Our S gauge (1:64) train range has locomotives and boxcars but no tank car. We need a model of an old riveted, single-dome railway tank car, for hobby customers who run trains on home layouts.

1. Volume: 20,000 cars a year.
2. Looks: rivet rows, a dome with a hatch, handrails along the tank, running boards and a hand brake. It holds no liquid.
3. Track: two rails, 22.4 mm gauge. Deep-flange wheel standard: back-to-back 17.91 to 18.09 mm; check gauge (back of one flange to front of the other) 19.56 to 19.74 mm; flange at most 2.41 mm deep; wheel at least 4.37 mm wide.
4. The rails carry opposite polarity. The car must not connect them.
5. It runs coupled through curves of 500 mm radius.
6. At most 230 mm long over the couplers, 50 mm wide on straight track and 75 mm above the rail.
7. Mass 110 to 200 g: lighter cars derail, heavier ones shorten the train.
8. It rolls away unaided on a 4 % grade.
9. A knuckle coupler at each end, its centre 13.5 mm above the rail, within 1 mm. Two cars lock on straight track with a push of at most 2 N, if at least one knuckle is open. It should also couple with the knuckle couplers on customers' present S gauge cars.
10. A coupled car takes a 5 N pull without opening or bending.
11. A finger, or a fixed ramp on the track's centre line with its top 3.3 mm above the rail, uncouples it.
12. Nothing between the wheels hangs lower than 0.5 mm above the rail, because it crosses rails at turnouts.
13. Customers lift the car by its tank. The handrails spring back after a 2 N finger push up or down.
14. Use is indoors and dry.

## Design

**What the track and the hands ask**

Three loads matter: 5 N along the couplers, the car's own weight of about 1.5 N, and fingers. Heights below are above the rail top, which lies 6.3 mm under the axle centres.

The height adds up from the track. The running boards come at 19.2 mm and a 33 mm tank ends at 52.7 mm. That leaves 22 mm for the dome and hatch, which end at 66.6 mm. The length limit leaves room for a 170 mm frame with a coupler beyond each end.

**Where the couplers hang**

The trucks stand 118 mm apart. A coupler on the body, 98.5 mm from the middle, would swing wide on a 500 mm curve. One on the truck, 39.5 mm from its pivot, nearly follows the track.

| Choice | Taken | Rejected |
|---|---|---|
| Coupler mount, offset from the track's centre | truck: (39.5² − 13²)/1000 = 1.4 mm | body: (98.5² − 59²)/1000 = 6.2 mm, too far aside to meet a car on straight track |
| Axle ends, drag with dry friction of 0.45 | 0.8 mm: 0.45 × 0.4/6.3 = 2.9 % | full 1.6 mm: 5.7 %, over the 4 % grade |
| Frame, about 10 cm³ | zinc: car about 150 g | polystyrene: about 94 g, so it needs ballast |
| Truck | separate side frames | one rigid casting: a 34 mm axle cannot enter a 28 mm gap |
| Barrel bore at 0.5° draft | two cores meeting in the middle: wall 1.5 to 2.2 mm | one core: wall grows to 2.8 mm |

The curve turns each truck asin(59/500) = 6.8°. The truck can swing 19° before the coupler head meets the end sill.

**A truck built on one flat plate**

The bolster is a 1.2 mm steel plate. Its side tabs rest in the side frames, and its long tongue is the coupler's floor. It needs no bend, and the pull goes through steel to the pivot rivet.

The side frames go on from outside and trap the axles in blind holes; the tab ends are then spread. A 0.3 mm washer in each 0.6 mm gap between wheel and side frame leaves 0.6 mm of end play in all. Acetal wheels insulate the rails from each other. Their treads are coned by 3° to centre the wheelset.

The pivot rivet's shoulder is 0.5 mm longer than the frame is thick under its head, so the truck stays free when the rivet is set.

The frame's pivot hole is cored from each end and is narrowest level with the line of pull, 13.5 mm up. With a single core from below, the rivet would bear 3.6 mm higher. At 5 N that couple of 18 N·mm exceeds the 0.37 × 26 = 9.6 N·mm that holds the outer axle down, so the axle would lift. With the waist, and the pull 1 mm off it, 9.6 − 5 × 1 = 4.6 N·mm still hold the axle down.

**A lock that gravity holds**

A J-shaped pin hangs over the coupler's roof. Its short leg drops 1.6 mm into the knuckle's tail, and its long leg carries a weight between the rails. Lifting the weight frees the tail, and a torsion spring throws the knuckle 56° open. The tail then holds the pin up. The next car pushes the heel round, the knuckle turns up to 4° past shut, and the pin drops.

The weight's underside hangs at 1.4 mm. The pin is free after 1.6 mm of lift and stops at 2.5 mm, so a ramp works from 3.0 to 3.9 mm.

At 5 N:

- Lock pin: the nose pulls 4.1 mm from the pivot and the pin holds at 6.5 mm, so it takes 5 × 4.1/6.5 = 3.2 N. At its tip, 3.2 mm below the roof, that gives 3.2 × 3.2/0.17 = 60 MPa.
- Tongue: the pull is 4.4 mm above mid-plate. At the front stud hole, 5 × 4.4/1.44 = 15 MPa.
- Pivot rivet: 5 × 3.8/1.36 = 14 MPa at the neck.
- Knuckle rivet: at most 8.2 N over a 6.7 mm span, 8.2 × 6.7/4/0.785 = 17 MPa.
- Coupler shank, if the roof took the whole pull: 5 × 5.1/3.33 = 8 MPa.

**Weight low, tank light**

The zinc frame puts the mass under the tank. The hollow tank stands on feet on the running boards. One screw from below holds it, and two keys between the frame's beams stop it turning. The handrails hook into the end caps and lie in open lugs.

**Pieces and processes at 20,000 a year**

This volume pays for moulds and dies, so detail is formed with the piece.

| Piece | Material | Process and what it asks |
|---|---|---|
| Frame | zinc, painted | die cast; draft, slides at sides and ends, pivot holes cored from both ends |
| Barrel | polystyrene, painted | moulded in side halves parting on the top seam; lugs open sideways |
| End caps, dome cap | polystyrene, painted | moulded; even wall, details drawn along the axis |
| Side frames, knuckles, weights, brake wheel | zinc, painted | die cast; holes under 1.3 mm drilled |
| Wheels, coupler bodies | acetal | moulded; wheel parts on the flange tip, body's pocket opens downward |
| Bolsters | DC01 steel, blackened | pierced and blanked |
| Axles, brake staff | C10C steel, oiled or blackened | cut from wire and headed; axles also knurled |
| Pivot and knuckle rivets | C260 brass | headed; hollow ends rolled over |
| Handrails | spring steel, blackened | wire formed |
| Lock pins | mild steel, blackened | wire formed |
| Knuckle springs | 301 stainless | wire formed |

Bought: eight M1.6 washers and one 2.9 × 9.5 tapping screw. Indoor use lets blackened and oiled steel do without plating.

**Order of assembly**

1. Press the wheels on the axles to gauge and add the washers.
2. Put spring and knuckle on the bolster, then the coupler body. Set the knuckle rivet and heat stake the studs.
3. Drop in the lock pin; crimp the weight on from below.
4. Lay the wheelsets in a nest, push on the side frames and spread the tabs.
5. Rivet the trucks to the frame from above, while the tank is still off.
6. Cement the caps, spring on the handrails, and screw the tank down.
7. Press in the brake staff, then its wheel.

**Check against the brief**

| Target | Verdict |
|---|---|
| Wheel standard | met as drawn: 18.0 back-to-back, 19.65 check gauge, flange 1.3 deep, width 4.4 mm. The width has only 0.03 mm to spare for moulding, so the wheel must grow a little into its end play |
| Insulation | met: acetal wheels |
| 500 mm curve | truck swing met. Coupled trucks 81 mm apart differ by 9°; the heads should bend 14°, to be tested |
| Size | met: 207.5 long, 41.3 wide over the steps, 66.6 mm high |
| Mass | about 150 g, estimated; to be weighed |
| 4 % grade | 2.9 % from the journals; washer rub comes on top, to be tested |
| Coupler height | 13.5 mm, about 12.8 with the drawn play taken up. Not shown with tolerances: each 0.1 mm more play at the bolster's tabs costs 0.1 × 39.5/7.6 = 0.5 mm, so plate and slot need limits before release |
| Locking at 2 N | missed at the worst alignment. Estimated under 1 N from 4 mm aside one way to 2 mm the other, but play lets each coupler stand 0.85 × 39.5/13 = 2.6 mm aside, and an open knuckle can then butt a shut one |
| Other makers' couplers | to be tested; the profile is my own and fits its own copy, so it must first be drawn against samples of theirs |
| 5 N pull | stresses met: 60 MPa at most, in a steel pin that yields at 235, and 8 in acetal that yields at about 60; outer axle held down by 4.6 N·mm with the pull 1 mm off; steady running to be tested |
| Finger, or ramp at 3.3 mm | met as drawn with slack couplers, open under a strong pull; the ramp has no margin left with all play taken up, to be tested |
| 0.5 mm over the rail | about 0.8 mm with the drawn play taken up; hangs on the same limits for plate and slot |
| Lifting, handrails | rails met: 2 × 66/4/0.05 = 660 MPa, and 0.8 mm music wire springs back from about 1,500; lifting by the tank to be tested |
| Looks, indoor use | met: every detail asked for is drawn; unplated steel is oiled, blackened or stainless, enough for dry rooms |

Still open: under a strong pull, friction can hold the lock pin down, so the couplers should be slack at the ramp. The brief doesn't allow for that. Either the buyer agrees to it, or the lock must change to release under load.

Weak spots I accept:

- The thin brake staff bends if knocked.
- Wheelsets cannot be changed without breaking the staking.

**Couplers that butt**

The model that follows doesn't have this change yet, and it holds up the release:

- Guard and knuckle need a profile that gathers the other head from 2 × 2.6 = 5.2 mm aside, either way. It has to be worked out and tried at 2 N, and may cost some of the 14° bend, but must leave more than the 9° that the curve takes.

design.py (build123d, millimetres) builds the pieces and their assembly, and ends with product, the parts list, where each made piece names the folder of its shop programs. Its other words: bodies: what moves as one, the first standing still; joins: how the copies of a body hold; joints: a tree, each at 0 in the pose drawn; flexible: thin and springy; stops: copies that meet at the end of a range; rolls: how it runs on the floor; springs: their two ends; order: each copy with the way it comes from, and how far; show: about six seconds of the product at work; set: formed after fitting; along: threaded on before the wire is fixed; yearly: how many are made in a year; spec: the ratings, loads, sizes and flows of such a product.

FILE: design.py
"""S gauge single-dome tank car on two trucks with self-locking knuckle couplers."""
from math import acos, atan2, cos, degrees, hypot, radians, sin, tan

from build123d import *


DRAFT, ROOT_R = 1, 0.4
BASE = (Align.CENTER, Align.CENTER, Align.MIN)
HANG = (Align.CENTER, Align.CENTER, Align.MAX)
HALVES = [Rot(Z=0), Rot(Z=180)]

# Wheelset: back-to-back, flange and width to NMRA S-4.3 for S gauge track
BACK_TO_BACK, FLANGE_T, WHEEL_W, TREAD_CONE = 18, 1.65, 4.4, 3
FLANGE_R, FLANGE_TIP, FLANGE_ANGLE, TREAD_R = 7.6, 0.7, 70, 6.3
HUB_R, RIM_R, WEB_T = 2, 5, 1.6
AXLE_D = 1.6
AXLE_L, WHEEL_BORE = 34, 1.56  # the axle is knurled in the wheels
AXLE_END_D, AXLE_END_L, AXLE_CONE, AXLE_POINT = 0.8, 1.8, 0.9, 0.1  # thin ends roll freely
WASHER_D, WASHER_BORE, WASHER_T = 4, 1.7, 0.3  # ISO 7089 M1.6
AXLE_Z = FLANGE_R

# Truck
TRUCK_Y, WHEELBASE = 59, 26
TRUCK_POSE = -8
SIDE_X, SIDE_T, SIDE_TOP = 14, 2.2, 6
JOURNAL_W, JOURNAL_L = 4.2, 4.7
JOURNAL_D, JOURNAL_DEPTH, LEAD_D, LEAD_L = 1, 3.5, (2.4, 1.2), 1.6
TRUSS = [(0, SIDE_TOP), (0, -4.4), (4.6, -4.4), (10.5, -1.6), (14.2, -1.6), (14.2, 3.2), (4.6, SIDE_TOP)]
TRUSS_WINDOW = [(5.2, 4), (5.2, -2.2), (9.4, -0.2), (9.4, 2.7)]
PANEL_T, PANEL_W, PANEL_FOOT, COIL_X, COIL_R, COIL_PITCH, COILS = 1.4, 7.4, -3.3, 1.8, 1.3, 0.85, 5
BOLSTER_Z, BOLSTER_T, BOLSTER_W, TONGUE_W, CORNER_R = 11, 1.2, 10, (14, 8.4), 0.6
TAB_W, TAB_ROOT, TAB_PLAY, SPREAD_W, SPREAD_L = 7.6, 0.3, 0.1, 8.8, 0.8
SLOT_BOSS, SLOT_L, SLOT_MOUTH = (9.8, 3.2), 3, 0.3
PIVOT_D, PIVOT_NECK, PIVOT_HOLLOW, PIVOT_HEAD_D, PIVOT_HEAD_H = 3.2, 2.4, 1.4, 6, 1
PIVOT_ROLL_D, PIVOT_ROLL_H, PIVOT_PLAY = 3.9, 0.4, 0.5

# Frame
FRAME_L, RIB_T = 170, 1.4
FRAME_W, SILL_Z, SILL_H = 39, 20.1, 3.1
DECK_T, DECK_SETBACK, BOARD_T, OPENING_W, OPENING_L = 0.4, 0.8, 1, 27, 157.5
CHANNEL_DEPTH, CHANNEL_LIP, GRAB_X, GRAB_L, POCKET_X = 0.5, 0.7, 12.5, 7.5, 18
DRAFT_SILL_W, BRACE_Y, HEAD_BLOCK_Y, HEAD_BLOCK_L = 6.4, 69, 74, 5.5
STRIKER_W, STRIKER_TOP, STRIKER_H = 8.4, 2.3, 1.9
STEP_Y, STEP_L, STEP_BAR, STEP_H, STEP_OUT, STEP_IN = 81.5, 5.6, 1, 6.1, 0.9, 0.6
BEAM_X, BELLY_H, BELLY_Y, CROSS_RIB_Y, PAD_W = 4.4, 6, (22, 42), 18, 16
TRUCK_PAD_L, BODY_BOLSTER_W, PLATE_D, RECESS_H, SCREW_CLEAR = 16, 9.6, 9, 1.7, 3.2
DECK_Z = SILL_Z + DECK_T
WEB_Y = FRAME_L / 2 - CHANNEL_DEPTH
STEP_SECTION = [(FRAME_W / 2, 0), (FRAME_W / 2, -SILL_H), (FRAME_W / 2 - STEP_IN, -SILL_H), (FRAME_W / 2, -STEP_H)]

# Hand brake
STAFF_AT, STAFF_HOLE, STAFF_D, STAFF_L, STAFF_Z = (-7.6, -83), 0.8, 0.81, 15, 17.8
SWELL_D, SWELL_Z, SWELL_L = 1.05, 10, 2
BRAKE_R, BRAKE_RIM, BRAKE_HUB_D, BRAKE_HUB_H, SPOKES, SPOKE_T = 3.1, 1, 2, 1.4, 5, 0.7
SOCKET_R, SOCKET_H, PAWL_AT = 1.3, 1.1, (-5.7, -80)

# Tank
TANK_R, TANK_Z = 16.5, 37.5
BARREL_L, WALL, BORE_DRAFT, RIM_L, RIM_T, CEMENT_GAP = 150, 1.5, 0.5, 4, 1.1, 0.1
CAP_KEY_W, CAP_KEY_H, CAP_KEY_L = 1.6, 0.5, 3
SADDLE_Y, BAND_W, SEAM_W, RELIEF = 62, 2.4, 1.3, 0.25
RIVET_R, RIVET_H, RIVET_INSET, RING_RIVETS, DOME_RIVETS = 0.35, 0.18, 1.1, 48, 36
COURSE_Y = 24  # rivet rows beside the dome
RIVET_TAIL = 1.8  # the heads run out toward the seam, so that the mould's halves draw
FOOT_X, FOOT_T, FOOT_LIP, SADDLE_TOP = 15.7, 2.8, 0.9, (13.2, -9)
LEDGE_X, LEDGE_Z, LEDGE_L, LEDGE_EDGE = 18, 8.4, 30, 0.8
DOME_R, DOME_H, DOME_GRAB_Z, DOME_GRAB_L, DOME_FLANGE = 11.7, 24.6, 21, 4, 1.6
DOME_RIM, DOME_RISE, HATCH_R, HATCH_H, HATCH_BOLTS = 0.8, 2.3, 5.6, 4.3, 8
HINGE_X, HINGE_Y, HINGE_T, HINGE_L, HINGE_H, BOLT_CIRCLE_R = 1.9, -5.4, 1.1, 2.4, 5.8, 4.7
CAP_RIM, CAP_CROWN, BRACKET_W, HOOK_SLOT = 1, 2, 4.2, (1.9, 1)
BRACKET_HOOD = [(0.55, 0), (1.95, 0), (1.7, 2), (0.6, 2)]
BOSS_D, BOSS_H, PILOT_D, ANCHOR_W, ANCHOR_L = 6, 9, 2.3, 4, 18
KEY_Y, KEY_X, KEY_T, KEY_H = 44, 3.35, 2.4, 1.6
RAIL_D, RAIL_X, RAIL_Y, RAIL_Z = 0.8, 17.1, 79.7, 5.3
RAIL_BEND = 1.6  # the tightest bend of spring wire
HOOK_X, HOOK_L = 0.45, 4
LUG_Y, LUG_W = (66, 33), 2.8
LUG_PROFILE = [(-3.2, 2.5), (-0.4, 1.9), (1.1, 1.1), (1.1, 0.6), (-0.55, 0.55), (-0.55, -0.55), (0.5, -0.6), (0.5, -1.3), (-2, -1.7)]  # about the wire

# Coupler: one at each end, its centre 13.5 above the rail for S gauge; y runs outward from the knuckle's pivot
COUPLER_Y, SHANK_W, SHANK_T, SHANK_L, GUSSET_L = 39.5, 5, 2, 22.5, 1.2
STUD_D, STUD_PLAY, STUD_HEAD_D, STUD_HEAD_H, STUDS = 2.2, 0.2, 3.4, 0.9, (-15, -20)
ROOF_T, HOOD_H, HEAD_L, KNUCKLE_X, EAR_R = 2.4, 4.9, 11.1, 3.9, 2.1
CHEEK = [(8.2, -8.5), (8.2, -6.8), (KNUCKLE_X + EAR_R, 0)]
THROAT = [(KNUCKLE_X - EAR_R, 0), (KNUCKLE_X - EAR_R, -3.3), (-5.2, -3.9), (-6.3, 0)]
# The guard's flare gathers the other head; coupled, it keeps the noses hooked and lets the pair bend 14 degrees
GUARD, GUARD_TIP_R = [(-6.3, 1.8), (-8.8, 7.2), (-8.5, -1), (-6.8, -7)], 0.5
FLOOR = [(7, -7), (KNUCKLE_X + EAR_R, -2.5), (KNUCKLE_X + EAR_R, EAR_R), (KNUCKLE_X - EAR_R, EAR_R), (KNUCKLE_X - EAR_R, -3.6), (-5.4, -4.6)]
OPEN_ANGLE, OVERTRAVEL = 56, 4  # it shuts past the lock, so that the pin drops freely
PLAY, PIN_PLAY, LOCK_PLAY = 0.3, 0.15, 0.3
BULB_AT, BULB_R, NOSE_HOLLOW, NOSE_SHOULDER, SHOULDER_R, NOSE_ROOT, NOSE_BACK = (-4.1, 1.9), 0.7, (-3, 1.6), (-1.8, 3.1), 1.5, (1.2, 1.7), -0.7
HEEL, HEEL_R, HEEL_TIP = [(-2.2, -2.1), (-5, -3.2)], 9.8, (48, 41)
TAIL_R, TAIL_T, TAIL_END, STOP_R, STOP_ANGLE, SEAT_Y, SEAT = 8.2, 3, -30, 7.4, 36, -4, (0.9, 1.2)
SPIGOT_D, SPIGOT_H = 3.4, 1.4
PIN_D, PIN_NECK, PIN_HOLLOW, PIN_HEAD_D, PIN_HEAD_H, PIN_ROLL_D, PIN_ROLL_H = 2, 1.4, 0.8, 3.4, 0.7, 2.3, 0.25
SPRING_WIRE, SPRING_R, SPRING_TURNS, SPRING_PITCH, SPRING_LEG, SPRING_PRELOAD = 0.2, 1.9, 4.5, 0.22, 3.8, 45
LOCK_D, LOCK_PITCH, LOCK_HOLE, LOCK_Y, LOCK_BEND, LOCK_BITE, LIFT = 1.2, 0.25, 2, -5.2, 2.1, 1.6, 2.5
WEIGHT_D, WEIGHT_L, WEIGHT_HOLE, WEIGHT_GRIP, COLLAR_D, COLLAR_H, COLLAR_HOLE = 4.4, 11, 1.25, 4, 2.5, 1.4, 3.5
ROOF_Z = BOLSTER_Z + HOOD_H
TAIL_Z = BOLSTER_Z + PLAY + TAIL_T
SEAT_H = ROOF_Z - TAIL_Z - PLAY
STEM_Y = LOCK_Y - 2 * LOCK_BEND
LOOP_Z = ROOF_Z + ROOF_T - LOCK_PLAY / 2
LOCK_R = hypot(KNUCKLE_X, LOCK_Y)
LOCK_ANGLE = degrees(atan2(KNUCKLE_X, -LOCK_Y) + (LOCK_HOLE - LOCK_D) / 2 / LOCK_R)
COLLAR_Z = BOLSTER_Z - LIFT
SHORT_LEG, LONG_LEG = LOOP_Z - TAIL_Z + LOCK_BITE, LOOP_Z - COLLAR_Z + WEIGHT_GRIP
SPRING_H = SPRING_TURNS * SPRING_PITCH
SPRING_TIPS = [(-SPRING_R, -SPRING_LEG, 0), (SPRING_R, -SPRING_LEG, SPRING_H)]
# A truck swings until the back corner of its coupler head meets the end sill
SWING = degrees(acos((FRAME_L / 2 - TRUCK_Y) / hypot(COUPLER_Y - HEAD_L, SHANK_W / 2)) - atan2(SHANK_W / 2, COUPLER_Y - HEAD_L))


def slope(angle):
    return tan(radians(angle))


def both(values):
    return [side * v for v in values for side in (-1, 1)]


def turned(profile):
    """A solid of revolution about z from (radius, z) points."""
    with BuildPart() as body:
        with BuildSketch(Plane.XZ):
            Polygon(*profile, align=None)
        revolve(axis=Axis.Z)
    return body.part


def drafted(outline, height, angle=DRAFT):
    """A prism from z = 0, up or down, that narrows away from there."""
    with BuildPart() as body:
        extrude(outline, abs(height), dir=(0, 0, height))
        draft(body.faces().filter_by(lambda f: abs(f.normal_at().Z) < 0.5), Plane((0, 0, 0), z_dir=(0, 0, height)), angle)
    return body.part


def stud(staked):
    """A stud through the bolster, along -z: with its head, or with the length that forms it."""
    with BuildPart() as body:
        Cylinder(STUD_D / 2, BOLSTER_T + (0 if staked else STUD_HEAD_H * (STUD_HEAD_D / STUD_D) ** 2), align=HANG)
        if staked:
            with Locations((0, 0, -BOLSTER_T)):
                Cylinder(STUD_HEAD_D / 2, STUD_HEAD_H, align=HANG)
    return body.part


def side_rib(profile, width):
    """A rib across the barrel from (x, z) points, drafted away from the top seam."""
    with BuildPart() as rib:
        with BuildSketch(Plane.XZ):
            Polygon(*profile, align=None)
        extrude(amount=width, both=True)
        with BuildSketch(Plane.YZ):
            Rectangle(width, 4 * TANK_R)
        extrude(amount=FRAME_W / 2, taper=DRAFT, mode=Mode.INTERSECT)
    return rib.part


def rivet_ring(radius, count):
    """Rivet heads round a cylinder about z, each drawn along x; none stands on the seam."""
    with BuildPart() as head:
        with BuildSketch():
            with BuildLine():
                dome = CenterArc((0, 0), RIVET_R, 0, 90)
                Polyline(dome @ 1, (-RIVET_TAIL, RIVET_R + RIVET_TAIL * slope(DRAFT)), (-RIVET_TAIL, 0), dome @ 0)
            make_face()
        revolve(axis=Axis.X)
    places = PolarLocations(radius + RIVET_H - RIVET_R, count, 180 / count, rotate=False)
    return [half * place * head.part for place in places if place.position.X > RIVET_TAIL for half in HALVES]


def cap_key(mouth, gap=0):
    """The key that clocks a cap in a bore of this radius, or with a gap its keyway; z = 0 is the mouth."""
    with BuildSketch() as outline, Locations((0, -mouth)):
        Rectangle(CAP_KEY_W + gap, 2 * CAP_KEY_H + gap)
    return drafted(outline.sketch, -CAP_KEY_L - 2 * gap)


def barrel_bore():
    """The room of one bore core, from the middle to the +y end."""
    mouth = TANK_R - WALL
    bore = Rot(X=-90) * Solid.make_cone(mouth - BARREL_L / 2 * slope(BORE_DRAFT), mouth, BARREL_L / 2)
    return bore + Rot(Z=180) * END_CAP_AT * cap_key(mouth, CEMENT_GAP)


def dome_bore():
    mouth, depth = DOME_R - WALL, DOME_H - TANK_R / 2
    return Pos(Z=DOME_H) * (Pos(Z=-depth) * Solid.make_cone(mouth - depth * slope(BORE_DRAFT), mouth, depth) + cap_key(mouth, CEMENT_GAP))


def make_barrel():
    sole, seat = DECK_Z - TANK_Z, SILL_Z - TANK_Z
    sole_line = [(x, sole + (x - OPENING_W / 2) * slope(DRAFT)) for x in (0, FOOT_X)]
    foot = side_rib([*sole_line, SADDLE_TOP, (0, SADDLE_TOP[1])], FOOT_T)
    lip = side_rib([*sole_line, (FOOT_X, sole + FOOT_LIP), (0, sole + FOOT_LIP + RELIEF)], FOOT_T + 2 * RELIEF)
    ledge = side_rib([(LEDGE_X - 5, LEDGE_Z + 0.1), (LEDGE_X, LEDGE_Z), (LEDGE_X, LEDGE_Z - LEDGE_EDGE), (LEDGE_X - 3, LEDGE_Z - 4)], LEDGE_L)
    lug = side_rib([(RAIL_X + x, RAIL_Z + z) for x, z in LUG_PROFILE], LUG_W)
    grab = side_rib([(DOME_R + x, DOME_GRAB_Z + z) for x, z in [(-0.5, 0.5), (0.7, 0.35), (0.7, -0.35), (-0.5, -0.5)]], DOME_GRAB_L)
    key = side_rib([(0, seat - KEY_H), (KEY_X, seat - KEY_H + 0.1), (KEY_X, WALL - TANK_R), (0, WALL - TANK_R)], KEY_T)
    band = turned([(TANK_R - RELIEF, -BAND_W / 2 - RELIEF), (TANK_R + RELIEF, -BAND_W / 2 + RELIEF), (TANK_R + RELIEF, BAND_W / 2 - RELIEF), (TANK_R - RELIEF, BAND_W / 2 + RELIEF)])
    shell_rivets, dome_rivets = rivet_ring(TANK_R, RING_RIVETS), rivet_ring(DOME_R, DOME_RIVETS)
    with BuildPart() as barrel:
        # Dome on its flange, and the shell
        Cylinder(TANK_R + RELIEF, BARREL_L, rotation=(90, 0, 0))
        Cylinder(DOME_R, DOME_H, align=BASE, rotation=(0, 0, 45))
        fillet(barrel.edges().filter_by(GeomType.BSPLINE), ROOT_R)
        Cylinder(DOME_R + DOME_FLANGE, DOME_H, align=BASE, rotation=(0, 0, 45), mode=Mode.INTERSECT)
        Cylinder(TANK_R, BARREL_L, rotation=(90, 0, 0))
        with Locations(*[Pos(Y=y) * Rot(X=90) for y in both([SADDLE_Y])]):
            add(band)
        # Top seam, and its line up the dome
        with BuildSketch(Plane.XZ), Locations((0, TANK_R)):
            Trapezoid(SEAM_W + 0.4, 0.7, 60)
        extrude(amount=BARREL_L / 2, both=True)
        with BuildSketch(), PolarLocations(DOME_R - 0.2, 2, 90):
            RegularPolygon(0.4, 4)
        extrude(amount=DOME_H)
        # Feet, ledges, rail lugs and dome grabs on both sides
        with PolarLocations(0, 2):
            add([ledge, grab])
            with Locations(*[(0, y) for y in both([SADDLE_Y])]):
                add([foot, lip])
            with Locations(*[(0, y) for y in both(LUG_Y)]):
                add(lug)
            # Keys between the frame's beams keep the tank from turning on its screw
            with Locations(*[(0, y) for y in both([KEY_Y])]):
                add(key)
        # Rivet rows
        with Locations(*[Pos(Y=y) * Rot(X=90) for y in both([BARREL_L / 2 - RIVET_INSET, COURSE_Y])]):
            add(shell_rivets)
        with Locations((0, 0, DOME_H - RIVET_INSET)):
            add(dome_rivets)
        with PolarLocations(0, 2):
            add(barrel_bore(), mode=Mode.SUBTRACT)
        add(dome_bore(), mode=Mode.SUBTRACT)
        # Anchor pad and screw boss
        with Locations((0, 0, seat)):
            Box(ANCHOR_W, ANCHOR_L, WALL, align=BASE)
            Cylinder(BOSS_D / 2, BOSS_H, align=BASE)
            Cylinder(PILOT_D / 2, BOSS_H, align=BASE, mode=Mode.SUBTRACT)
    return barrel.part


def make_end_cap():
    rim, lean, top = TANK_R - WALL - CEMENT_GAP, RIM_L * slope(DRAFT), CAP_RIM + CAP_CROWN
    sphere_r = (TANK_R**2 + CAP_CROWN**2) / (2 * CAP_CROWN)
    with BuildPart() as cap:
        with BuildSketch(Plane.XZ) as section:
            with BuildLine():
                inside = (rim - RIM_T, 0.2)
                Polyline((TANK_R, CAP_RIM), (TANK_R, 0), (rim, 0), (rim - lean, -RIM_L), (rim - RIM_T + lean, -RIM_L), inside)
                RadiusArc((0, top - WALL), inside, sphere_r)
                Line((0, top - WALL), (0, top))
                RadiusArc((0, top), (TANK_R, CAP_RIM), sphere_r)
            make_face()
            fillet(section.vertices().sort_by_distance(inside)[0], ROOT_R)
        revolve(axis=Axis.Z)
        add(cap_key(TANK_R - WALL))
        # Rail bracket: a square pad, an arched hood over the wire, and a slot for both hooks
        with BuildSketch(Plane.XY.offset(top - 0.8)), Locations((0, RAIL_Z)):
            Rectangle(BRACKET_W, BRACKET_W)
        extrude(amount=1.1, taper=6)
        with BuildSketch(Plane.YZ), Locations((RAIL_Z, top)):
            Polygon(*BRACKET_HOOD, align=None)
        extrude(amount=BRACKET_W / 2 - 0.15, both=True)
        with Locations((0, RAIL_Z, top + 0.3)):
            Cone(HOOK_SLOT[0] / 2 + 0.05, HOOK_SLOT[0] / 2 + 0.1, 2, align=BASE, mode=Mode.SUBTRACT)
        with BuildSketch(), Locations((0, RAIL_Z)):
            SlotOverall(*HOOK_SLOT)
        extrude(amount=2 * top, mode=Mode.SUBTRACT)
    return cap.part


def make_dome_cap():
    rim, lean = DOME_R - WALL - CEMENT_GAP, RIM_L * slope(DRAFT)
    outside = [(0, HATCH_H + 0.6), (HATCH_R - 1.6, HATCH_H + 0.3), (HATCH_R - 0.1, HATCH_H), (HATCH_R, DOME_RISE + 0.6), (HATCH_R + 1, DOME_RISE), (DOME_R, DOME_RIM), (DOME_R, 0)]
    inside = [(rim, 0), (rim - lean, -RIM_L), (rim - RIM_T + lean, -RIM_L), (rim - RIM_T, 0.2), (HATCH_R - WALL, DOME_RISE - 1), (HATCH_R - WALL - 0.1, HATCH_H - 1.2), (0, HATCH_H - 0.9)]
    with BuildPart() as cap:
        with BuildSketch(Plane.XZ) as section:
            Polygon(*outside, *inside, align=None)
            fillet([section.vertices().sort_by_distance(corner)[0] for corner in inside[3:6]], ROOT_R)
        revolve(axis=Axis.Z)
        add(cap_key(DOME_R - WALL))
        # Hatch hinge: two cheeks and the strap between them
        with BuildSketch(Plane.XY.offset(DOME_RISE - 0.3)), Locations(*[(x, HINGE_Y) for x in both([HINGE_X])]):
            Rectangle(HINGE_T, HINGE_L)
        extrude(amount=HINGE_H - DOME_RISE + 0.3, taper=DRAFT)
        with BuildSketch(Plane.XY.offset(HATCH_H - 0.5)), Locations((0, HINGE_Y + HINGE_L / 4)):
            Rectangle(2 * HINGE_X, HATCH_R + 2, align=(Align.CENTER, Align.MIN))
        extrude(amount=HINGE_H - HATCH_H + 0.2, taper=DRAFT)
        # Swing bolts round the lid
        with Locations((0, 0, HATCH_H - 0.3)), PolarLocations(BOLT_CIRCLE_R, HATCH_BOLTS - 1, -45, 360 - 360 / HATCH_BOLTS):
            Cone(0.6, 0.45, 1.2, align=BASE)
    return cap.part


def make_handrail():
    half = [(HOOK_X, RAIL_Y - HOOK_L), (HOOK_X, RAIL_Y), (RAIL_X, RAIL_Y)]
    with BuildPart() as rail:
        with BuildLine() as path:
            FilletPolyline(*[(x, -y) for x, y in half], *half[::-1], radius=RAIL_BEND)
        with BuildSketch(Plane(path.line @ 0, z_dir=path.line % 0)):
            Circle(RAIL_D / 2)
        sweep()
    return rail.part

def make_frame(drilled=True):
    """z = 0 is the top of the sills."""
    plate_h, pivots = SILL_Z - BOLSTER_Z, [(0, y) for y in both([TRUCK_Y])]
    pull_h = SILL_Z - (BOLSTER_Z + PLAY + ROOF_Z + ROOF_T) / 2  # down to the knuckles' mid-height
    beam = drafted(Rectangle(RIB_T + 0.3, 2 * TRUCK_Y - BODY_BOLSTER_W + RIB_T), -BELLY_H, 2 * DRAFT)
    cross_rib = drafted(Rectangle(FRAME_W - RIB_T, RIB_T), -SILL_H, 2 * DRAFT)
    # Corner step: a stirrup with four rivets
    with BuildPart() as step:
        with BuildSketch(Plane.XZ):
            Polygon(*STEP_SECTION, (FRAME_W / 2 + STEP_OUT, -STEP_H), (FRAME_W / 2 + STEP_OUT, 0), align=None)
        extrude(amount=STEP_L / 2, both=True)
        Box(2 * FRAME_W, STEP_L - 2 * STEP_BAR, STEP_H - STEP_BAR, align=HANG, mode=Mode.SUBTRACT)
        with Locations(Plane.YZ.offset(FRAME_W / 2 + STEP_OUT)), Locations((0, -SILL_H / 2)), GridLocations(STEP_L - STEP_BAR, SILL_H / 2, 2, 2):
            Cone(RIVET_R, RIVET_R / 2, RELIEF, align=BASE)
    with BuildPart() as sill_face:
        # Channel lips, grab irons, poling pockets and striker, standing on the web
        with BuildSketch():
            with Locations((0, -CHANNEL_LIP / 2), (0, CHANNEL_LIP / 2 - SILL_H)):
                Rectangle(FRAME_W, CHANNEL_LIP)
            with Locations(*[(x, -SILL_H + 1.1) for x in both([GRAB_X - GRAB_L / 2, GRAB_X + GRAB_L / 2])]):
                SlotOverall(1.6, CHANNEL_LIP, rotation=90)
            with Locations(*[(x, -SILL_H / 2) for x in both([POCKET_X])]):
                Circle(1.1)
        extrude(amount=CHANNEL_DEPTH)
        with Locations(*[(x, -SILL_H / 2, 0) for x in both([POCKET_X])]):
            Cone(0.3, 0.6, CHANNEL_DEPTH, align=BASE, mode=Mode.SUBTRACT)
        with BuildSketch(Plane.XY.offset(CHANNEL_DEPTH)) as striker:
            with Locations((0, -STRIKER_TOP - STRIKER_H / 2)):
                Rectangle(STRIKER_W, STRIKER_H)
            chamfer(striker.vertices().group_by(Axis.Y)[-1], 0.5)
        extrude(amount=-CHANNEL_DEPTH - RIB_T)
    with BuildPart() as frame:
        # Side and end sills under the running boards
        Box(FRAME_W, 2 * WEB_Y, SILL_H, align=HANG)
        Box(FRAME_W, FRAME_L - 2 * DECK_SETBACK, DECK_T, align=BASE)
        with BuildSketch(Plane.XY.offset(-SILL_H)):
            Rectangle(FRAME_W - 2 * RIB_T, 2 * (WEB_Y - RIB_T))
        extrude(amount=SILL_H - BOARD_T, taper=2 * DRAFT, mode=Mode.SUBTRACT)
        fillet(frame.edges().filter_by_position(Axis.Z, -SILL_H + 0.1, -BOARD_T + 0.1).filter_by(lambda e: abs(e.center().X) < FRAME_W / 2 - 0.1), ROOT_R)
        Box(OPENING_W, OPENING_L, SILL_H, mode=Mode.SUBTRACT)
        # Centre pad, truck pads and draft sills
        with BuildSketch():
            Rectangle(PAD_W, 2 * CROSS_RIB_Y)
            with PolarLocations(0, 2):
                with Locations((0, TRUCK_Y + BODY_BOLSTER_W / 2)):
                    Rectangle(OPENING_W + RIB_T, TRUCK_PAD_L, align=(Align.CENTER, Align.MAX))
                with Locations((0, TRUCK_Y)):
                    Rectangle(DRAFT_SILL_W, WEB_Y - TRUCK_Y, align=(Align.CENTER, Align.MIN))
        extrude(amount=-RIB_T)
        # Diagonal braces
        with BuildSketch():
            brace = [(DRAFT_SILL_W / 2 - 1, BRACE_Y - 1), (OPENING_W / 2 + 1, OPENING_L / 2 + 1)]
            with BuildLine():
                for sx, sy in ((1, 1), (1, -1), (-1, 1), (-1, -1)):
                    Line(*[(sx * x, sy * y) for x, y in brace])
            trace(line_width=RIB_T)
        extrude(amount=-RIB_T)
        # Fish-belly beams and cross ribs
        with BuildPart():
            with Locations(*[(x, 0) for x in both([BEAM_X])]):
                add(beam)
            with BuildSketch(Plane.YZ):
                Polygon((BELLY_Y[0], -BELLY_H), (TRUCK_Y, -BELLY_H), (TRUCK_Y, -SILL_H), (BELLY_Y[1], -SILL_H), align=None)
                mirror(about=Plane.YZ)
            extrude(amount=PAD_W, both=True, mode=Mode.SUBTRACT)
        under_pad = frame.edges().filter_by_position(Axis.Z, -RIB_T - 0.1, -RIB_T + 0.1).filter_by_position(Axis.Y, -1, 1)
        fillet(under_pad.filter_by_position(Axis.X, 1 - PAD_W / 2, PAD_W / 2 - 1), ROOT_R)
        with Locations(*[(0, y) for y in both([CROSS_RIB_Y, *(TRUCK_Y + y for y in both([(BODY_BOLSTER_W - RIB_T) / 2]))])]):
            add(cross_rib)
        # Centre plates with pivot holes, and the tank screw's hole
        with Locations(*pivots):
            Cone(PLATE_D / 2 - plate_h * slope(2 * DRAFT), PLATE_D / 2, plate_h, align=HANG)
            # Narrowest level with the line of pull, so that the pull doesn't tip the truck
            with Locations((0, 0, -pull_h)):
                Cone(PIVOT_D / 2 + 0.4, PIVOT_D / 2 + 0.15, plate_h - pull_h, align=HANG, mode=Mode.SUBTRACT)
                Cone(PIVOT_D / 2 + 0.15, PIVOT_D / 2 + 0.4, pull_h, align=BASE, mode=Mode.SUBTRACT)
            Cone(PIVOT_HEAD_D / 2 + 0.2, PIVOT_HEAD_D / 2 + 0.3, RECESS_H, align=HANG, mode=Mode.SUBTRACT)
        Hole(SCREW_CLEAR / 2)
        with PolarLocations(0, 2):
            with Locations(Plane.XZ.offset(WEB_Y)):
                add(sill_face.part)
            with Locations(*[(0, y) for y in both([STEP_Y])]):
                add(step.part)
            with Locations((0, HEAD_BLOCK_Y)):
                Box(DRAFT_SILL_W, HEAD_BLOCK_L, DECK_T, align=BASE)
        # Brake staff socket and pawl
        with Locations(STAFF_AT):
            Cone(SOCKET_R - 0.1, SOCKET_R, SILL_H, align=HANG)
            Cone(SOCKET_R, SOCKET_R - 0.4, SOCKET_H, align=BASE)
        with BuildSketch(Plane.XY.offset(DECK_T)), Locations(PAWL_AT):
            SlotOverall(3.2, 1.6)
        extrude(amount=0.35, taper=30)
        if drilled:
            with Locations((*STAFF_AT, STAFF_Z - SILL_Z)):
                Cylinder(STAFF_HOLE / 2, STAFF_L, align=BASE, mode=Mode.SUBTRACT)
    return frame.part


STAFF_PROFILE = [(0, 0), (STAFF_D / 2 - 0.1, 0), (STAFF_D / 2, 0.2), (STAFF_D / 2, SWELL_Z - SWELL_L / 2), (SWELL_D / 2, SWELL_Z), (STAFF_D / 2, SWELL_Z + SWELL_L / 2), (STAFF_D / 2, STAFF_L - 0.2), (STAFF_D / 2 - 0.1, STAFF_L), (0, STAFF_L)]


def make_brake_staff():
    return turned(STAFF_PROFILE)


def make_brake_wheel(drilled=True):
    with BuildPart() as wheel:
        Torus(BRAKE_R, BRAKE_RIM / 2)
        Cylinder(BRAKE_HUB_D / 2, BRAKE_HUB_H)
        with PolarLocations(BRAKE_R / 2, SPOKES, 90):
            Box(BRAKE_R, SPOKE_T, SPOKE_T)
        if drilled:
            Hole(STAFF_HOLE / 2)
    return wheel.part


def make_wheel():
    """z = 0 is the back of the flange."""
    tread_end = TREAD_R - (WHEEL_W - FLANGE_T) * slope(TREAD_CONE)
    with BuildPart() as wheel:
        with BuildSketch(Plane.XZ) as section:
            with BuildLine():
                tip = CenterArc((FLANGE_R - FLANGE_TIP, FLANGE_TIP), FLANGE_TIP, -90, 90 + FLANGE_ANGLE)
                Polyline(tip @ 1, (TREAD_R, FLANGE_T), (tread_end, WHEEL_W), (RIM_R, WHEEL_W), (RIM_R - 0.3, WEB_T), (HUB_R + 0.2, WEB_T), (HUB_R, WHEEL_W), (WHEEL_BORE / 2, WHEEL_W), (WHEEL_BORE / 2, 0), tip @ 0)
            make_face()
            fillet(section.vertices().filter_by_position(Axis.Y, WEB_T - 0.1, FLANGE_T + 0.1), ROOT_R)
        revolve(axis=Axis.Z)
    return wheel.part


AXLE_END = [(AXLE_D / 2, AXLE_L / 2 - AXLE_END_L - AXLE_CONE), (AXLE_END_D / 2, AXLE_L / 2 - AXLE_END_L), (AXLE_END_D / 2, AXLE_L / 2 - AXLE_POINT), (AXLE_END_D / 2 - AXLE_POINT, AXLE_L / 2), (0, AXLE_L / 2)]
AXLE_PROFILE = [*[(r, -z) for r, z in AXLE_END[::-1]], *AXLE_END]


def make_axle():
    return turned(AXLE_PROFILE)


def make_side_frame(drilled=True):
    """x along the track, y up from the axles, z outward from the inner face."""
    journals, coil_h = [(x, 0) for x in both([WHEELBASE / 2])], COILS * COIL_PITCH
    slot_at = (0, BOLSTER_Z - BOLSTER_T / 2 - AXLE_Z)
    with BuildPart() as side:
        # Truss with two windows
        with BuildSketch() as truss:
            Polygon(*TRUSS, align=None)
            Polygon(*TRUSS_WINDOW, align=None, mode=Mode.SUBTRACT)
            mirror(about=Plane.YZ)
            fillet(truss.vertices().filter_by(lambda v: abs(v.X) > 1), 0.5)
        extrude(amount=SIDE_T, taper=2 * DRAFT)
        # Spring opening and coil springs in relief
        with BuildSketch(Plane.XY.offset(SIDE_T)), Locations((0, PANEL_FOOT + coil_h / 2)):
            Rectangle(PANEL_W, coil_h)
        extrude(amount=PANEL_T - SIDE_T, taper=5, mode=Mode.SUBTRACT)
        coil = [(COIL_R - 0.3 * (i % 2 == 0), i * COIL_PITCH / 2) for i in range(2 * COILS + 1)]
        with Locations(*[Pos(x, PANEL_FOOT, PANEL_T) * Rot(X=-90) for x in both([COIL_X])]):
            add(turned([(0, 0), *coil, (0, coil_h)]))
        # The slot that holds the frame level on the bolster's tab
        with BuildSketch(Plane.XY.offset(SIDE_T)), Locations(slot_at):
            Rectangle(*SLOT_BOSS)
        extrude(amount=SLOT_L - SIDE_T, taper=5)
        with BuildSketch(Plane.XY.offset(SLOT_L)), Locations(slot_at):
            Rectangle(TAB_W + TAB_PLAY, BOLSTER_T + TAB_PLAY)
        extrude(amount=-SLOT_L, taper=-DRAFT / 2, mode=Mode.SUBTRACT)
        chamfer(side.faces().sort_by(Axis.Z)[0].inner_wires().sort_by_distance(slot_at)[0].edges(), SLOT_MOUTH)
        # Journal boxes with their lids
        with BuildSketch(), Locations(*journals):
            Rectangle(JOURNAL_W, JOURNAL_W)
        extrude(amount=JOURNAL_L, taper=DRAFT)
        chamfer(side.faces().group_by(Axis.Z)[-1].edges(), 0.6)
        with Locations(*[(x, y, JOURNAL_L) for x, y in journals]):
            Cone(1.2, 0.7, 0.35, align=BASE)
        with Locations(*journals):
            Cone(LEAD_D[0] / 2, LEAD_D[1] / 2, LEAD_L, align=BASE, mode=Mode.SUBTRACT)
            if drilled:
                Cylinder(JOURNAL_D / 2, JOURNAL_DEPTH, align=BASE, mode=Mode.SUBTRACT)
    return side.part


def bolster_outline(staked):
    """(x, y, corner radius): a tab for each side frame, and a tongue that ends in the coupler's floor."""
    face, tab = SIDE_X + SLOT_L, TAB_W / 2
    end = [(face, tab, 0), (face, SPREAD_W / 2, 0), (face + SPREAD_L, SPREAD_W / 2, TAB_ROOT)] if staked else [(face + SPREAD_L * SPREAD_W / TAB_W, tab, TAB_ROOT)]
    corner = [*end[::-1], (SIDE_X, tab, TAB_ROOT), (SIDE_X, BOLSTER_W / 2, CORNER_R)]
    side = [*[(x, -y, r) for x, y, r in corner[::-1]], *corner, (TONGUE_W[0] / 2, BOLSTER_W / 2, CORNER_R), (TONGUE_W[1] / 2, COUPLER_Y + STUDS[0], CORNER_R)]
    floor = [(x, COUPLER_Y + y, EAR_R - 0.05 if y > 0 else CORNER_R) for x, y in FLOOR]
    return [*side, *floor, *[(-x, y, r) for x, y, r in side[::-1]]]


BOLSTER_HOLES = [(0, 0, PIVOT_NECK + STUD_PLAY), *[(0, COUPLER_Y + y, STUD_D + STUD_PLAY) for y in STUDS], (0, COUPLER_Y + STEM_Y, COLLAR_HOLE), (KNUCKLE_X, COUPLER_Y, PIN_NECK + 0.1)]


def make_bolster(staked=True):
    """A flat plate; z = 0 is its top face. The tabs' ends are spread outside the side frames."""
    outline = bolster_outline(staked)
    with BuildPart() as bolster:
        with BuildSketch() as plan:
            Polygon(*[(x, y) for x, y, _ in outline], align=None)
            for radius in {r for _, _, r in outline if r}:
                fillet([plan.vertices().sort_by_distance((x, y))[0] for x, y, r in outline if r == radius], radius)
            for x, y, d in BOLSTER_HOLES:
                with Locations((x, y)):
                    Circle(d / 2, mode=Mode.SUBTRACT)
        extrude(amount=BOLSTER_T, dir=(0, 0, -1))
    return bolster.part


def rivet_profile(top, diameters, head_h, roll_h, staked):
    """Shouldered semi-tubular rivet; z = 0 is the shoulder, and its hollow end is rolled over under the bolster."""
    head, shank, neck, hollow, roll = [d / 2 for d in diameters]
    tail = BOLSTER_T + roll_h * ((roll**2 - hollow**2) / (neck**2 - hollow**2) if not staked else 1)
    end = [(roll, -tail), (roll, -BOLSTER_T), (neck, -BOLSTER_T)] if staked else [(neck, -tail)]
    return [(0, -BOLSTER_T / 2), (hollow, -BOLSTER_T), (hollow, -tail), *end, (neck, 0), (shank, 0), (shank, top), (head, top), (head, top + head_h / 2), (shank, top + head_h), (0, top + head_h)]


def pivot_profile(staked):
    return rivet_profile(SILL_Z - RECESS_H - BOLSTER_Z + PIVOT_PLAY, (PIVOT_HEAD_D, PIVOT_D, PIVOT_NECK, PIVOT_HOLLOW, PIVOT_ROLL_D), PIVOT_HEAD_H, PIVOT_ROLL_H, staked)


def make_pivot_rivet(staked=True):
    return turned(pivot_profile(staked))


def round_pivot(radius, angle):
    """A point about the knuckle's pivot, in degrees of opening from the side toward the car."""
    return (-radius * sin(radians(angle)), -radius * cos(radians(angle)))


def sector(radius, start, end):
    with BuildLine() as outline:
        arc = ThreePointArc(*[round_pivot(radius, a) for a in (end, (start + end) / 2, start)])
        Polyline(arc @ 1, (0, 0), arc @ 0)
    return Face(outline.wire())


def make_coupler_body(staked=True):
    """A hood that the bolster's tongue closes from below; z = 0 is the underside of its roof."""
    pivot = (KNUCKLE_X, 0)
    with BuildSketch() as plan:
        Polygon(*[(x, -HEAD_L) for x in both([SHANK_W / 2])], *CHEEK, *THROAT, *GUARD, align=None)
        fillet(plan.vertices().sort_by(Axis.Y)[-1], GUARD_TIP_R)
        fillet(plan.vertices().sort_by_distance(THROAT[1])[0], CORNER_R)
        with Locations(pivot):
            Circle(EAR_R)
    # The step between the rooms of tail and heel stops the knuckle just past shut; the cheek is open to hook the spring
    with BuildSketch() as hood:
        add(plan.sketch)
        with Locations(pivot):
            add([sector(TAIL_R + PLAY, TAIL_END, 90), sector(HEEL_R + PLAY, HEEL_TIP[1] - OVERTRAVEL, 120), sector(HEAD_L, -100, STOP_ANGLE - OPEN_ANGLE)], mode=Mode.SUBTRACT)
            Circle(EAR_R + PLAY, mode=Mode.SUBTRACT)
    with BuildPart() as body:
        extrude(plan.sketch, ROOF_T, dir=(0, 0, 1))
        add(drafted(hood.sketch, -HOOD_H, 0.6))
        # Stop for the open knuckle, seat of the spring's leg, and the ridge that the lock pin hangs on
        with BuildSketch(), Locations(pivot):
            add(sector(HEEL_R + 2 * PLAY, STOP_ANGLE, HEEL_TIP[0]))
            Circle(STOP_R, mode=Mode.SUBTRACT)
        extrude(amount=SEAT_H, dir=(0, 0, -1))
        with Locations((KNUCKLE_X + SPRING_R + SPRING_WIRE / 2, SEAT_Y)):
            Box(*SEAT, SEAT_H, align=(Align.MIN, Align.MIN, Align.MAX))
        with Locations((0, LOCK_Y - LOCK_BEND, ROOF_T)):
            Cylinder(LOCK_BEND - (LOCK_D + LOCK_PLAY) / 2, 2, arc_size=180, align=(Align.CENTER, Align.MIN, Align.CENTER), rotation=(90, 90, 0))
        # Shank, with two studs through the tongue
        with BuildSketch(Plane.YZ), Locations((-HEAD_L, -HOOD_H)):
            Polygon((0.5, 0), (0.5, HOOD_H), (0, HOOD_H), (-GUSSET_L, SHANK_T), (HEAD_L - SHANK_L, SHANK_T), (HEAD_L - SHANK_L, 0), align=None)
        extrude(amount=SHANK_W / 2, both=True)
        with Locations(*[(0, y, -HOOD_H) for y in STUDS]):
            add(stud(staked))
        with Locations((0, LOCK_Y), (0, STEM_Y)):
            Hole((LOCK_D + LOCK_PLAY) / 2)
        with Locations(pivot):
            Hole(PIN_D / 2 + 0.03)
    return body.part


def make_knuckle():
    """The pivot is the z axis, and z = 0 the top of the tail."""
    with BuildSketch() as nose:
        with BuildLine():
            bulb = CenterArc(BULB_AT, BULB_R, 105, 195)
            FilletPolyline(bulb @ 0, NOSE_SHOULDER, NOSE_ROOT, radius=SHOULDER_R)
            Polyline(bulb @ 1, NOSE_HOLLOW, (0, NOSE_HOLLOW[1]), NOSE_ROOT)
        make_face()
    with BuildSketch() as beside_ear:
        add(nose.sketch)
        Circle(EAR_R + PLAY, mode=Mode.SUBTRACT)
        with Locations((NOSE_BACK, 0)):
            Rectangle(TAIL_R, TAIL_R, align=Align.MIN, mode=Mode.SUBTRACT)
    # The other car's nose, open or shut, slides along the heel's one smooth face and turns the knuckle
    with BuildSketch() as plan:
        with BuildLine():
            heel = ThreePointArc(*HEEL, round_pivot(HEEL_R, HEEL_TIP[0]))
            Polyline(heel @ 1, round_pivot(HEEL_R, HEEL_TIP[1]), (0, 0), (0, NOSE_HOLLOW[1]), (HEEL[0][0], NOSE_HOLLOW[1]), heel @ 0)
        make_face()
        add([nose.sketch, sector(TAIL_R, TAIL_END, HEEL_TIP[1])])
        Circle(EAR_R)
        fillet([plan.vertices().sort_by_distance(corner)[0] for corner in (HEEL[0], round_pivot(TAIL_R, TAIL_END))], ROOT_R)
        # The lock pin drops into this hole, and rides on the tail behind it all the while that the knuckle is open
        with Locations(round_pivot(LOCK_R, LOCK_ANGLE)):
            Circle(LOCK_HOLE / 2, mode=Mode.SUBTRACT)
    with BuildPart() as knuckle:
        add(drafted(plan.sketch, -TAIL_T))
        add(drafted(beside_ear.sketch, ROOF_Z + ROOF_T - TAIL_Z, 0.6))
        # Stop lug, seat of the spring's leg, spigot for its coil and thrust boss
        with BuildSketch():
            add(plan.sketch & sector(HEEL_R, -90, STOP_ANGLE - OPEN_ANGLE))
            Circle(STOP_R, mode=Mode.SUBTRACT)
        extrude(amount=SEAT_H, dir=(0, 0, 1))
        with Locations((-SPRING_R - SPRING_WIRE / 2, SEAT_Y)):
            Box(*SEAT, SEAT_H, align=(Align.MAX, Align.MIN, Align.MIN))
        Cylinder(SPIGOT_D / 2, SPIGOT_H, align=BASE)
        Cylinder(SPIGOT_D / 2, TAIL_T + PLAY, align=HANG)
        Hole((PIN_D + PIN_PLAY) / 2)
    return knuckle.part


def pin_profile(staked):
    return rivet_profile(HOOD_H + ROOF_T, (PIN_HEAD_D, PIN_D, PIN_NECK, PIN_HOLLOW, PIN_ROLL_D), PIN_HEAD_H, PIN_ROLL_H, staked)


def make_knuckle_rivet(staked=True):
    return turned(pin_profile(staked))


def make_knuckle_spring():
    with BuildPart() as spring:
        with BuildLine() as path:
            coil = Helix(SPRING_PITCH, SPRING_H, SPRING_R, lefthand=True, mode=Mode.PRIVATE).rotate(Axis.Z, 180)
            add(coil)
            Line(coil @ 0, coil @ 0 - coil % 0 * SPRING_LEG)
            Line(coil @ 1, coil @ 1 + coil % 1 * SPRING_LEG)
        with BuildSketch(Plane(coil @ 0 - coil % 0 * SPRING_LEG, z_dir=coil % 0)):
            Circle(SPRING_WIRE / 2)
        sweep(path=path.wire(), is_frenet=True)
    return spring.part


def make_lock_pin():
    """The origin is the centre of the bend; the short leg is at +y."""
    with BuildPart() as pin:
        with BuildLine(Plane.YZ) as path:
            Line((LOCK_BEND, -SHORT_LEG), (LOCK_BEND, 0))
            CenterArc((0, 0), LOCK_BEND, 0, 180)
            Line((-LOCK_BEND, 0), (-LOCK_BEND, -LONG_LEG))
        with BuildSketch(Plane.XY.offset(-SHORT_LEG)), Locations((0, LOCK_BEND)):
            Circle(LOCK_D / 2)
        sweep(path=path.line)
    return pin.part

def make_weight(drilled=True):
    """z = 0 is the top of the collar. The lock pin ends on the hole's floor; the thin collar is then crimped into its thread."""
    with BuildPart() as weight:
        with Locations((0, 0, -COLLAR_H - WEIGHT_D / 2)):
            Cylinder(WEIGHT_D / 2, WEIGHT_L, rotation=(0, 90, 0))
        fillet(weight.edges().filter_by(GeomType.CIRCLE), 1)
        Cylinder(COLLAR_D / 2, 2 * COLLAR_H, align=HANG)
        if drilled:
            Cylinder(WEIGHT_HOLE / 2, WEIGHT_GRIP, align=HANG, mode=Mode.SUBTRACT)
    return weight.part


def make_washer():
    with BuildPart() as washer:
        Cylinder(WASHER_D / 2, WASHER_T, align=BASE)
        Hole(WASHER_BORE / 2)
    return washer.part


def make_tank_screw():
    # Pan-head tapping screw 2.9 x 9.5
    with BuildPart() as screw:
        Cylinder(5.5 / 2, 2.4, align=BASE)
        fillet(screw.edges().sort_by(Axis.Z)[-1], 1)
        Cylinder(2.9 / 2, 9.5, align=HANG)
        with Locations((0, 0, 2.4)), PolarLocations(0, 2, 0, 180):
            Box(3, 0.6, 1.3, align=HANG, mode=Mode.SUBTRACT)
    return screw.part


# Places: each truck's +y points out of its end of the car
TANK = Pos(Z=TANK_Z)
END_CAP_AT = Pos(Y=-BARREL_L / 2) * Rot(X=90)
TRUCKS = [Pos(Y=-TRUCK_Y) * Rot(Z=180 + TRUCK_POSE), Pos(Y=TRUCK_Y)]
AXLES = [truck * Pos(0, y, AXLE_Z) for truck in TRUCKS for y in both([WHEELBASE / 2])]
AXLE_ENDS = [axle * half * Rot(Y=90) for axle in AXLES for half in HALVES]
COUPLERS = [truck * Pos(Y=COUPLER_Y) for truck in TRUCKS]
SPRING_AT = Pos(KNUCKLE_X, 0, TAIL_Z + SPRING_PITCH)

if __name__ == "__main__":
    end_cap, handrail, bolster, pivot_rivet, side_frame = make_end_cap(), make_handrail(), make_bolster(), make_pivot_rivet(), make_side_frame()
    axle, wheel, washer, coupler_body, knuckle = make_axle(), make_wheel(), make_washer(), make_coupler_body(), make_knuckle()
    knuckle_rivet, knuckle_spring, lock_pin, weight = make_knuckle_rivet(), make_knuckle_spring(), make_lock_pin(), make_weight()
    assembly = Compound(children=[
        Pos(Z=SILL_Z) * make_frame(),  # Frame-1
        TANK * make_barrel(),  # Barrel-1
        *[TANK * half * END_CAP_AT * end_cap for half in HALVES],  # End cap
        TANK * Pos(Z=DOME_H) * make_dome_cap(),  # Dome cap-1
        *[TANK * half * Pos(Z=RAIL_Z) * handrail for half in HALVES],  # Handrail
        Pos(Z=SILL_Z - RIB_T) * Rot(X=180) * make_tank_screw(),  # Tank screw-1
        Pos(*STAFF_AT, STAFF_Z) * make_brake_staff(),  # Brake staff-1
        Pos(*STAFF_AT, STAFF_Z + STAFF_L - BRAKE_HUB_H / 2) * make_brake_wheel(),  # Brake wheel-1
        *[truck * Pos(Z=BOLSTER_Z) * bolster for truck in TRUCKS],  # Bolster
        *[truck * Pos(Z=BOLSTER_Z) * pivot_rivet for truck in TRUCKS],  # Pivot rivet
        *[truck * half * Pos(SIDE_X, 0, AXLE_Z) * Plane.YZ.location * side_frame for truck in TRUCKS for half in HALVES],  # Side frame
        *[place * Rot(Y=90) * axle for place in AXLES],  # Axle
        *[end * Pos(Z=BACK_TO_BACK / 2) * wheel for end in AXLE_ENDS],  # Wheel
        *[end * Pos(Z=SIDE_X - WASHER_T - 0.05) * washer for end in AXLE_ENDS],  # Washer
        *[place * Pos(Z=ROOF_Z) * coupler_body for place in COUPLERS],  # Coupler body
        *[place * Pos(KNUCKLE_X, 0, TAIL_Z) * knuckle for place in COUPLERS],  # Knuckle
        *[place * Pos(KNUCKLE_X, 0, BOLSTER_Z) * knuckle_rivet for place in COUPLERS],  # Knuckle rivet
        *[place * SPRING_AT * knuckle_spring for place in COUPLERS],  # Knuckle spring
        *[place * Pos(0, LOCK_Y - LOCK_BEND, LOOP_Z) * lock_pin for place in COUPLERS],  # Lock pin
        *[place * Pos(0, STEM_Y, COLLAR_Z) * weight for place in COUPLERS],  # Weight
    ])


def at(place, *point):
    return list((place * Pos(*point)).position)


def way(place, *direction):
    return list((Rot(*place.orientation) * Pos(*direction)).position)


UP, DOWN = [0, 0, 1], [0, 0, -1]
bodies, joins, joints, stops, springs, truck_order = {"car": []}, [], [], [], [], []
for n, (end, truck, coupler, pose) in enumerate(zip(("near", "far"), TRUCKS, COUPLERS, (TRUCK_POSE, 0)), 1):
    pair, right, left = (2 * n - 1, 2 * n), way(truck, 1, 0, 0), way(truck, -1, 0, 0)
    bolster_n, body_n, knuckle_n, lock_n = f"Bolster-{n}", f"Coupler body-{n}", f"Knuckle-{n}", f"Lock pin-{n}"
    staked = [f"Pivot rivet-{n}", f"Knuckle rivet-{n}", body_n, *[f"Side frame-{k}" for k in pair]]
    bodies |= {f"{end} truck": [bolster_n, *staked, f"Knuckle spring-{n}"], f"{end} knuckle": [knuckle_n], f"{end} lock": [lock_n, f"Weight-{n}"]}
    joins += [*[[copy, bolster_n, "stake"] for copy in staked], [f"Weight-{n}", lock_n, "crimp"]]
    joints += [
        {"name": f"{end} swivel", "type": "hinge", "on": "car", "moves": f"{end} truck", "at": at(truck, 0, 0, BOLSTER_Z), "axis": UP, "range": [-SWING - pose, SWING - pose]},
        {"name": f"{end} lift", "type": "slide", "on": f"{end} truck", "moves": f"{end} lock", "at": at(coupler, 0, STEM_Y, ROOF_Z), "axis": UP, "range": [0, LIFT]},
        {"name": f"{end} opening", "type": "hinge", "on": f"{end} truck", "moves": f"{end} knuckle", "at": at(coupler, KNUCKLE_X, 0, TAIL_Z), "axis": DOWN, "range": [-OVERTRAVEL, OPEN_ANGLE], "after": {f"{end} lift": LIFT}, "holds_by": [lock_n, knuckle_n]},
    ]
    stops += [
        *[{"joint": f"{end} swivel", "at": angle - pose, "between": [body_n, "Frame-1"]} for angle in (-SWING, SWING)],
        {"joint": f"{end} lift", "at": 0, "between": [lock_n, body_n]},
        {"joint": f"{end} lift", "at": LIFT, "between": [f"Weight-{n}", body_n]},
        *[{"joint": f"{end} opening", "at": angle, "between": [knuckle_n, body_n]} for angle in (-OVERTRAVEL, OPEN_ANGLE)],
    ]
    springs += [{"copy": f"Knuckle spring-{n}", "from": [f"{end} truck", at(coupler * SPRING_AT, *SPRING_TIPS[1])], "to": [f"{end} knuckle", at(coupler * SPRING_AT, *SPRING_TIPS[0])]}]
    for k in pair:
        ends = list(zip((2 * k - 1, 2 * k), (right, left)))
        bodies[f"wheelset {k}"] = [f"Axle-{k}", *[f"{piece}-{i}" for piece in ("Wheel", "Washer") for i, _ in ends]]
        joins += [[f"Wheel-{i}", f"Axle-{k}", "press"] for i, _ in ends]
        joints += [{"name": f"axle {k}", "type": "hinge", "on": f"{end} truck", "moves": f"wheelset {k}", "at": at(AXLES[k - 1], 0, 0, 0), "axis": right}]
        truck_order += [{"group": f"wheelset {k}", "steps": [{"put": [f"Axle-{k}"]}, *[{"put": [f"{piece}-{i}"], "from": side, "travel": 10} for piece in ("Wheel", "Washer") for i, side in ends]]}]
    truck_order += [
        {"group": f"{end} knuckle", "steps": [{"put": [knuckle_n]}, {"put": [f"Knuckle spring-{n}"], "from": UP, "travel": 6}]},
        {"group": f"{end} truck", "steps": [
            {"put": [bolster_n]},
            *[{"put": [copy], "from": UP, "travel": 18} for copy in (f"@{end} knuckle", body_n, f"Knuckle rivet-{n}", lock_n)],
            {"put": [f"Weight-{n}"], "from": DOWN, "travel": 8},
            # The wheelsets lie in a nest while both side frames are pushed on and staked from outside
            *[{"put": [f"@wheelset {k}"], "from": DOWN, "travel": 15} for k in pair],
            *[{"put": [f"Side frame-{k}"], "from": side, "travel": 10} for k, side in zip(pair, (right, left))]]},
        {"put": [f"@{end} truck"], "from": DOWN, "travel": 15},
        {"put": [f"Pivot rivet-{n}"], "from": UP, "travel": 12},
    ]

SILVER, BLACK = "#a9a7a8 paint", "#1b1b1d paint"
product = {
    "name": "S gauge single-dome tank car",
    "yearly": 20000,
    "pieces": {
        "Frame": {"folder": "frame", "material": "zinc", "finish": BLACK},
        "Barrel": {"folder": "barrel", "material": "PS", "finish": SILVER},
        "End cap": {"folder": "end_cap", "material": "PS", "finish": SILVER},
        "Dome cap": {"folder": "dome_cap", "material": "PS", "finish": SILVER},
        "Handrail": {"folder": "handrail", "material": "spring steel", "finish": "blackened steel", "flexible": True},  # music wire
        "Tank screw": {"bought": "TAPPING 2.9x9.5"},
        "Brake staff": {"folder": "brake_staff", "material": "cold-heading steel C10C", "finish": "blackened steel"},
        "Brake wheel": {"folder": "brake_wheel", "material": "zinc", "finish": BLACK},
        "Bolster": {"folder": "bolster", "material": "steel DC01", "finish": "blackened steel", "set": True},
        "Pivot rivet": {"folder": "pivot_rivet", "material": "brass C260", "finish": "brass", "set": True},
        "Side frame": {"folder": "side_frame", "material": "zinc", "finish": BLACK},
        "Axle": {"folder": "axle", "material": "cold-heading steel C10C", "finish": "steel"},
        "Wheel": {"folder": "wheel", "material": "acetal (POM)", "finish": "black plastic"},
        "Washer": {"bought": "plain washer ISO 7089 M1.6, 1.7 x 4 x 0.3", "material": "steel", "finish": "zinc steel", "grams": 0.02},
        "Coupler body": {"folder": "coupler_body", "material": "acetal (POM)", "finish": "black plastic", "set": True},
        "Knuckle": {"folder": "knuckle", "material": "zinc", "finish": BLACK},
        "Knuckle rivet": {"folder": "knuckle_rivet", "material": "brass C260", "finish": "brass", "set": True},
        "Knuckle spring": {"folder": "knuckle_spring", "material": "stainless spring steel 301", "finish": "stainless steel", "flexible": True},
        "Lock pin": {"folder": "lock_pin", "material": "mild steel S235", "finish": "blackened steel"},
        "Weight": {"folder": "weight", "material": "zinc", "finish": BLACK},
    },
    "bodies": bodies,
    "joins": [*joins, *[[cap, "Barrel-1", "glue"] for cap in ("End cap-1", "End cap-2", "Dome cap-1")], ["Brake staff-1", "Frame-1", "press"], ["Brake wheel-1", "Brake staff-1", "press"]],
    "joints": joints,
    "stops": stops,
    "springs": springs,
    "rolls": {"along": [0, 1, 0], "wheels": [[f"axle {k}", f"Wheel-{2 * k}"] for k in range(1, 5)]},
    "order": [
        {"put": ["Frame-1"]},
        *truck_order,
        {"group": "tank", "steps": [
            {"put": ["Barrel-1"]},
            {"put": ["End cap-1"], "from": [0, -1, 0], "travel": 10},
            {"put": ["End cap-2"], "from": [0, 1, 0], "travel": 10},
            {"put": ["Dome cap-1"], "from": UP, "travel": 10},
            {"put": ["Handrail-1"], "from": [1, 0, 0], "travel": 25},
            {"put": ["Handrail-2"], "from": [-1, 0, 0], "travel": 25}]},
        {"put": ["@tank"], "from": UP, "travel": 15},
        {"put": ["Tank screw-1"], "from": DOWN, "travel": 20},
        {"put": ["Brake staff-1"], "from": UP, "travel": 6},
        {"put": ["Brake wheel-1"], "from": UP, "travel": 5},
    ],
    "spec": {"size": [None, 208, 68], "grams": 150, "loads": [{"on": "Knuckle-2", "newtons": 5, "way": [0, 1, 0], "at": at(COUPLERS[1], KNUCKLE_X + BULB_AT[0], BULB_AT[1] - BULB_R, TAIL_Z)}]},
    "show": [
        {"move": {"near swivel": -TRUCK_POSE}, "seconds": 0.4},
        {"move": {"roll": 80}, "seconds": 1.4},
        {"move": {"near lift": LIFT, "far lift": LIFT}, "seconds": 0.4},
        {"move": {"near opening": OPEN_ANGLE, "far opening": OPEN_ANGLE}, "seconds": 0.5},
        {"move": {"near lift": LOCK_BITE, "far lift": LOCK_BITE}, "seconds": 0.2},
        {"move": {"roll": 0}, "seconds": 1.2},
        {"move": {"near opening": -OVERTRAVEL, "far opening": -OVERTRAVEL}, "seconds": 0.5},
        {"move": {"near lift": 0, "far lift": 0}, "seconds": 0.2},
        {"move": {"near opening": 0, "far opening": 0}, "seconds": 0.1},
        {"move": {"near swivel": 18 - TRUCK_POSE, "far swivel": -18}, "seconds": 0.7},
        {"move": {"near swivel": 0, "far swivel": 0}, "seconds": 0.7},
    ],
}
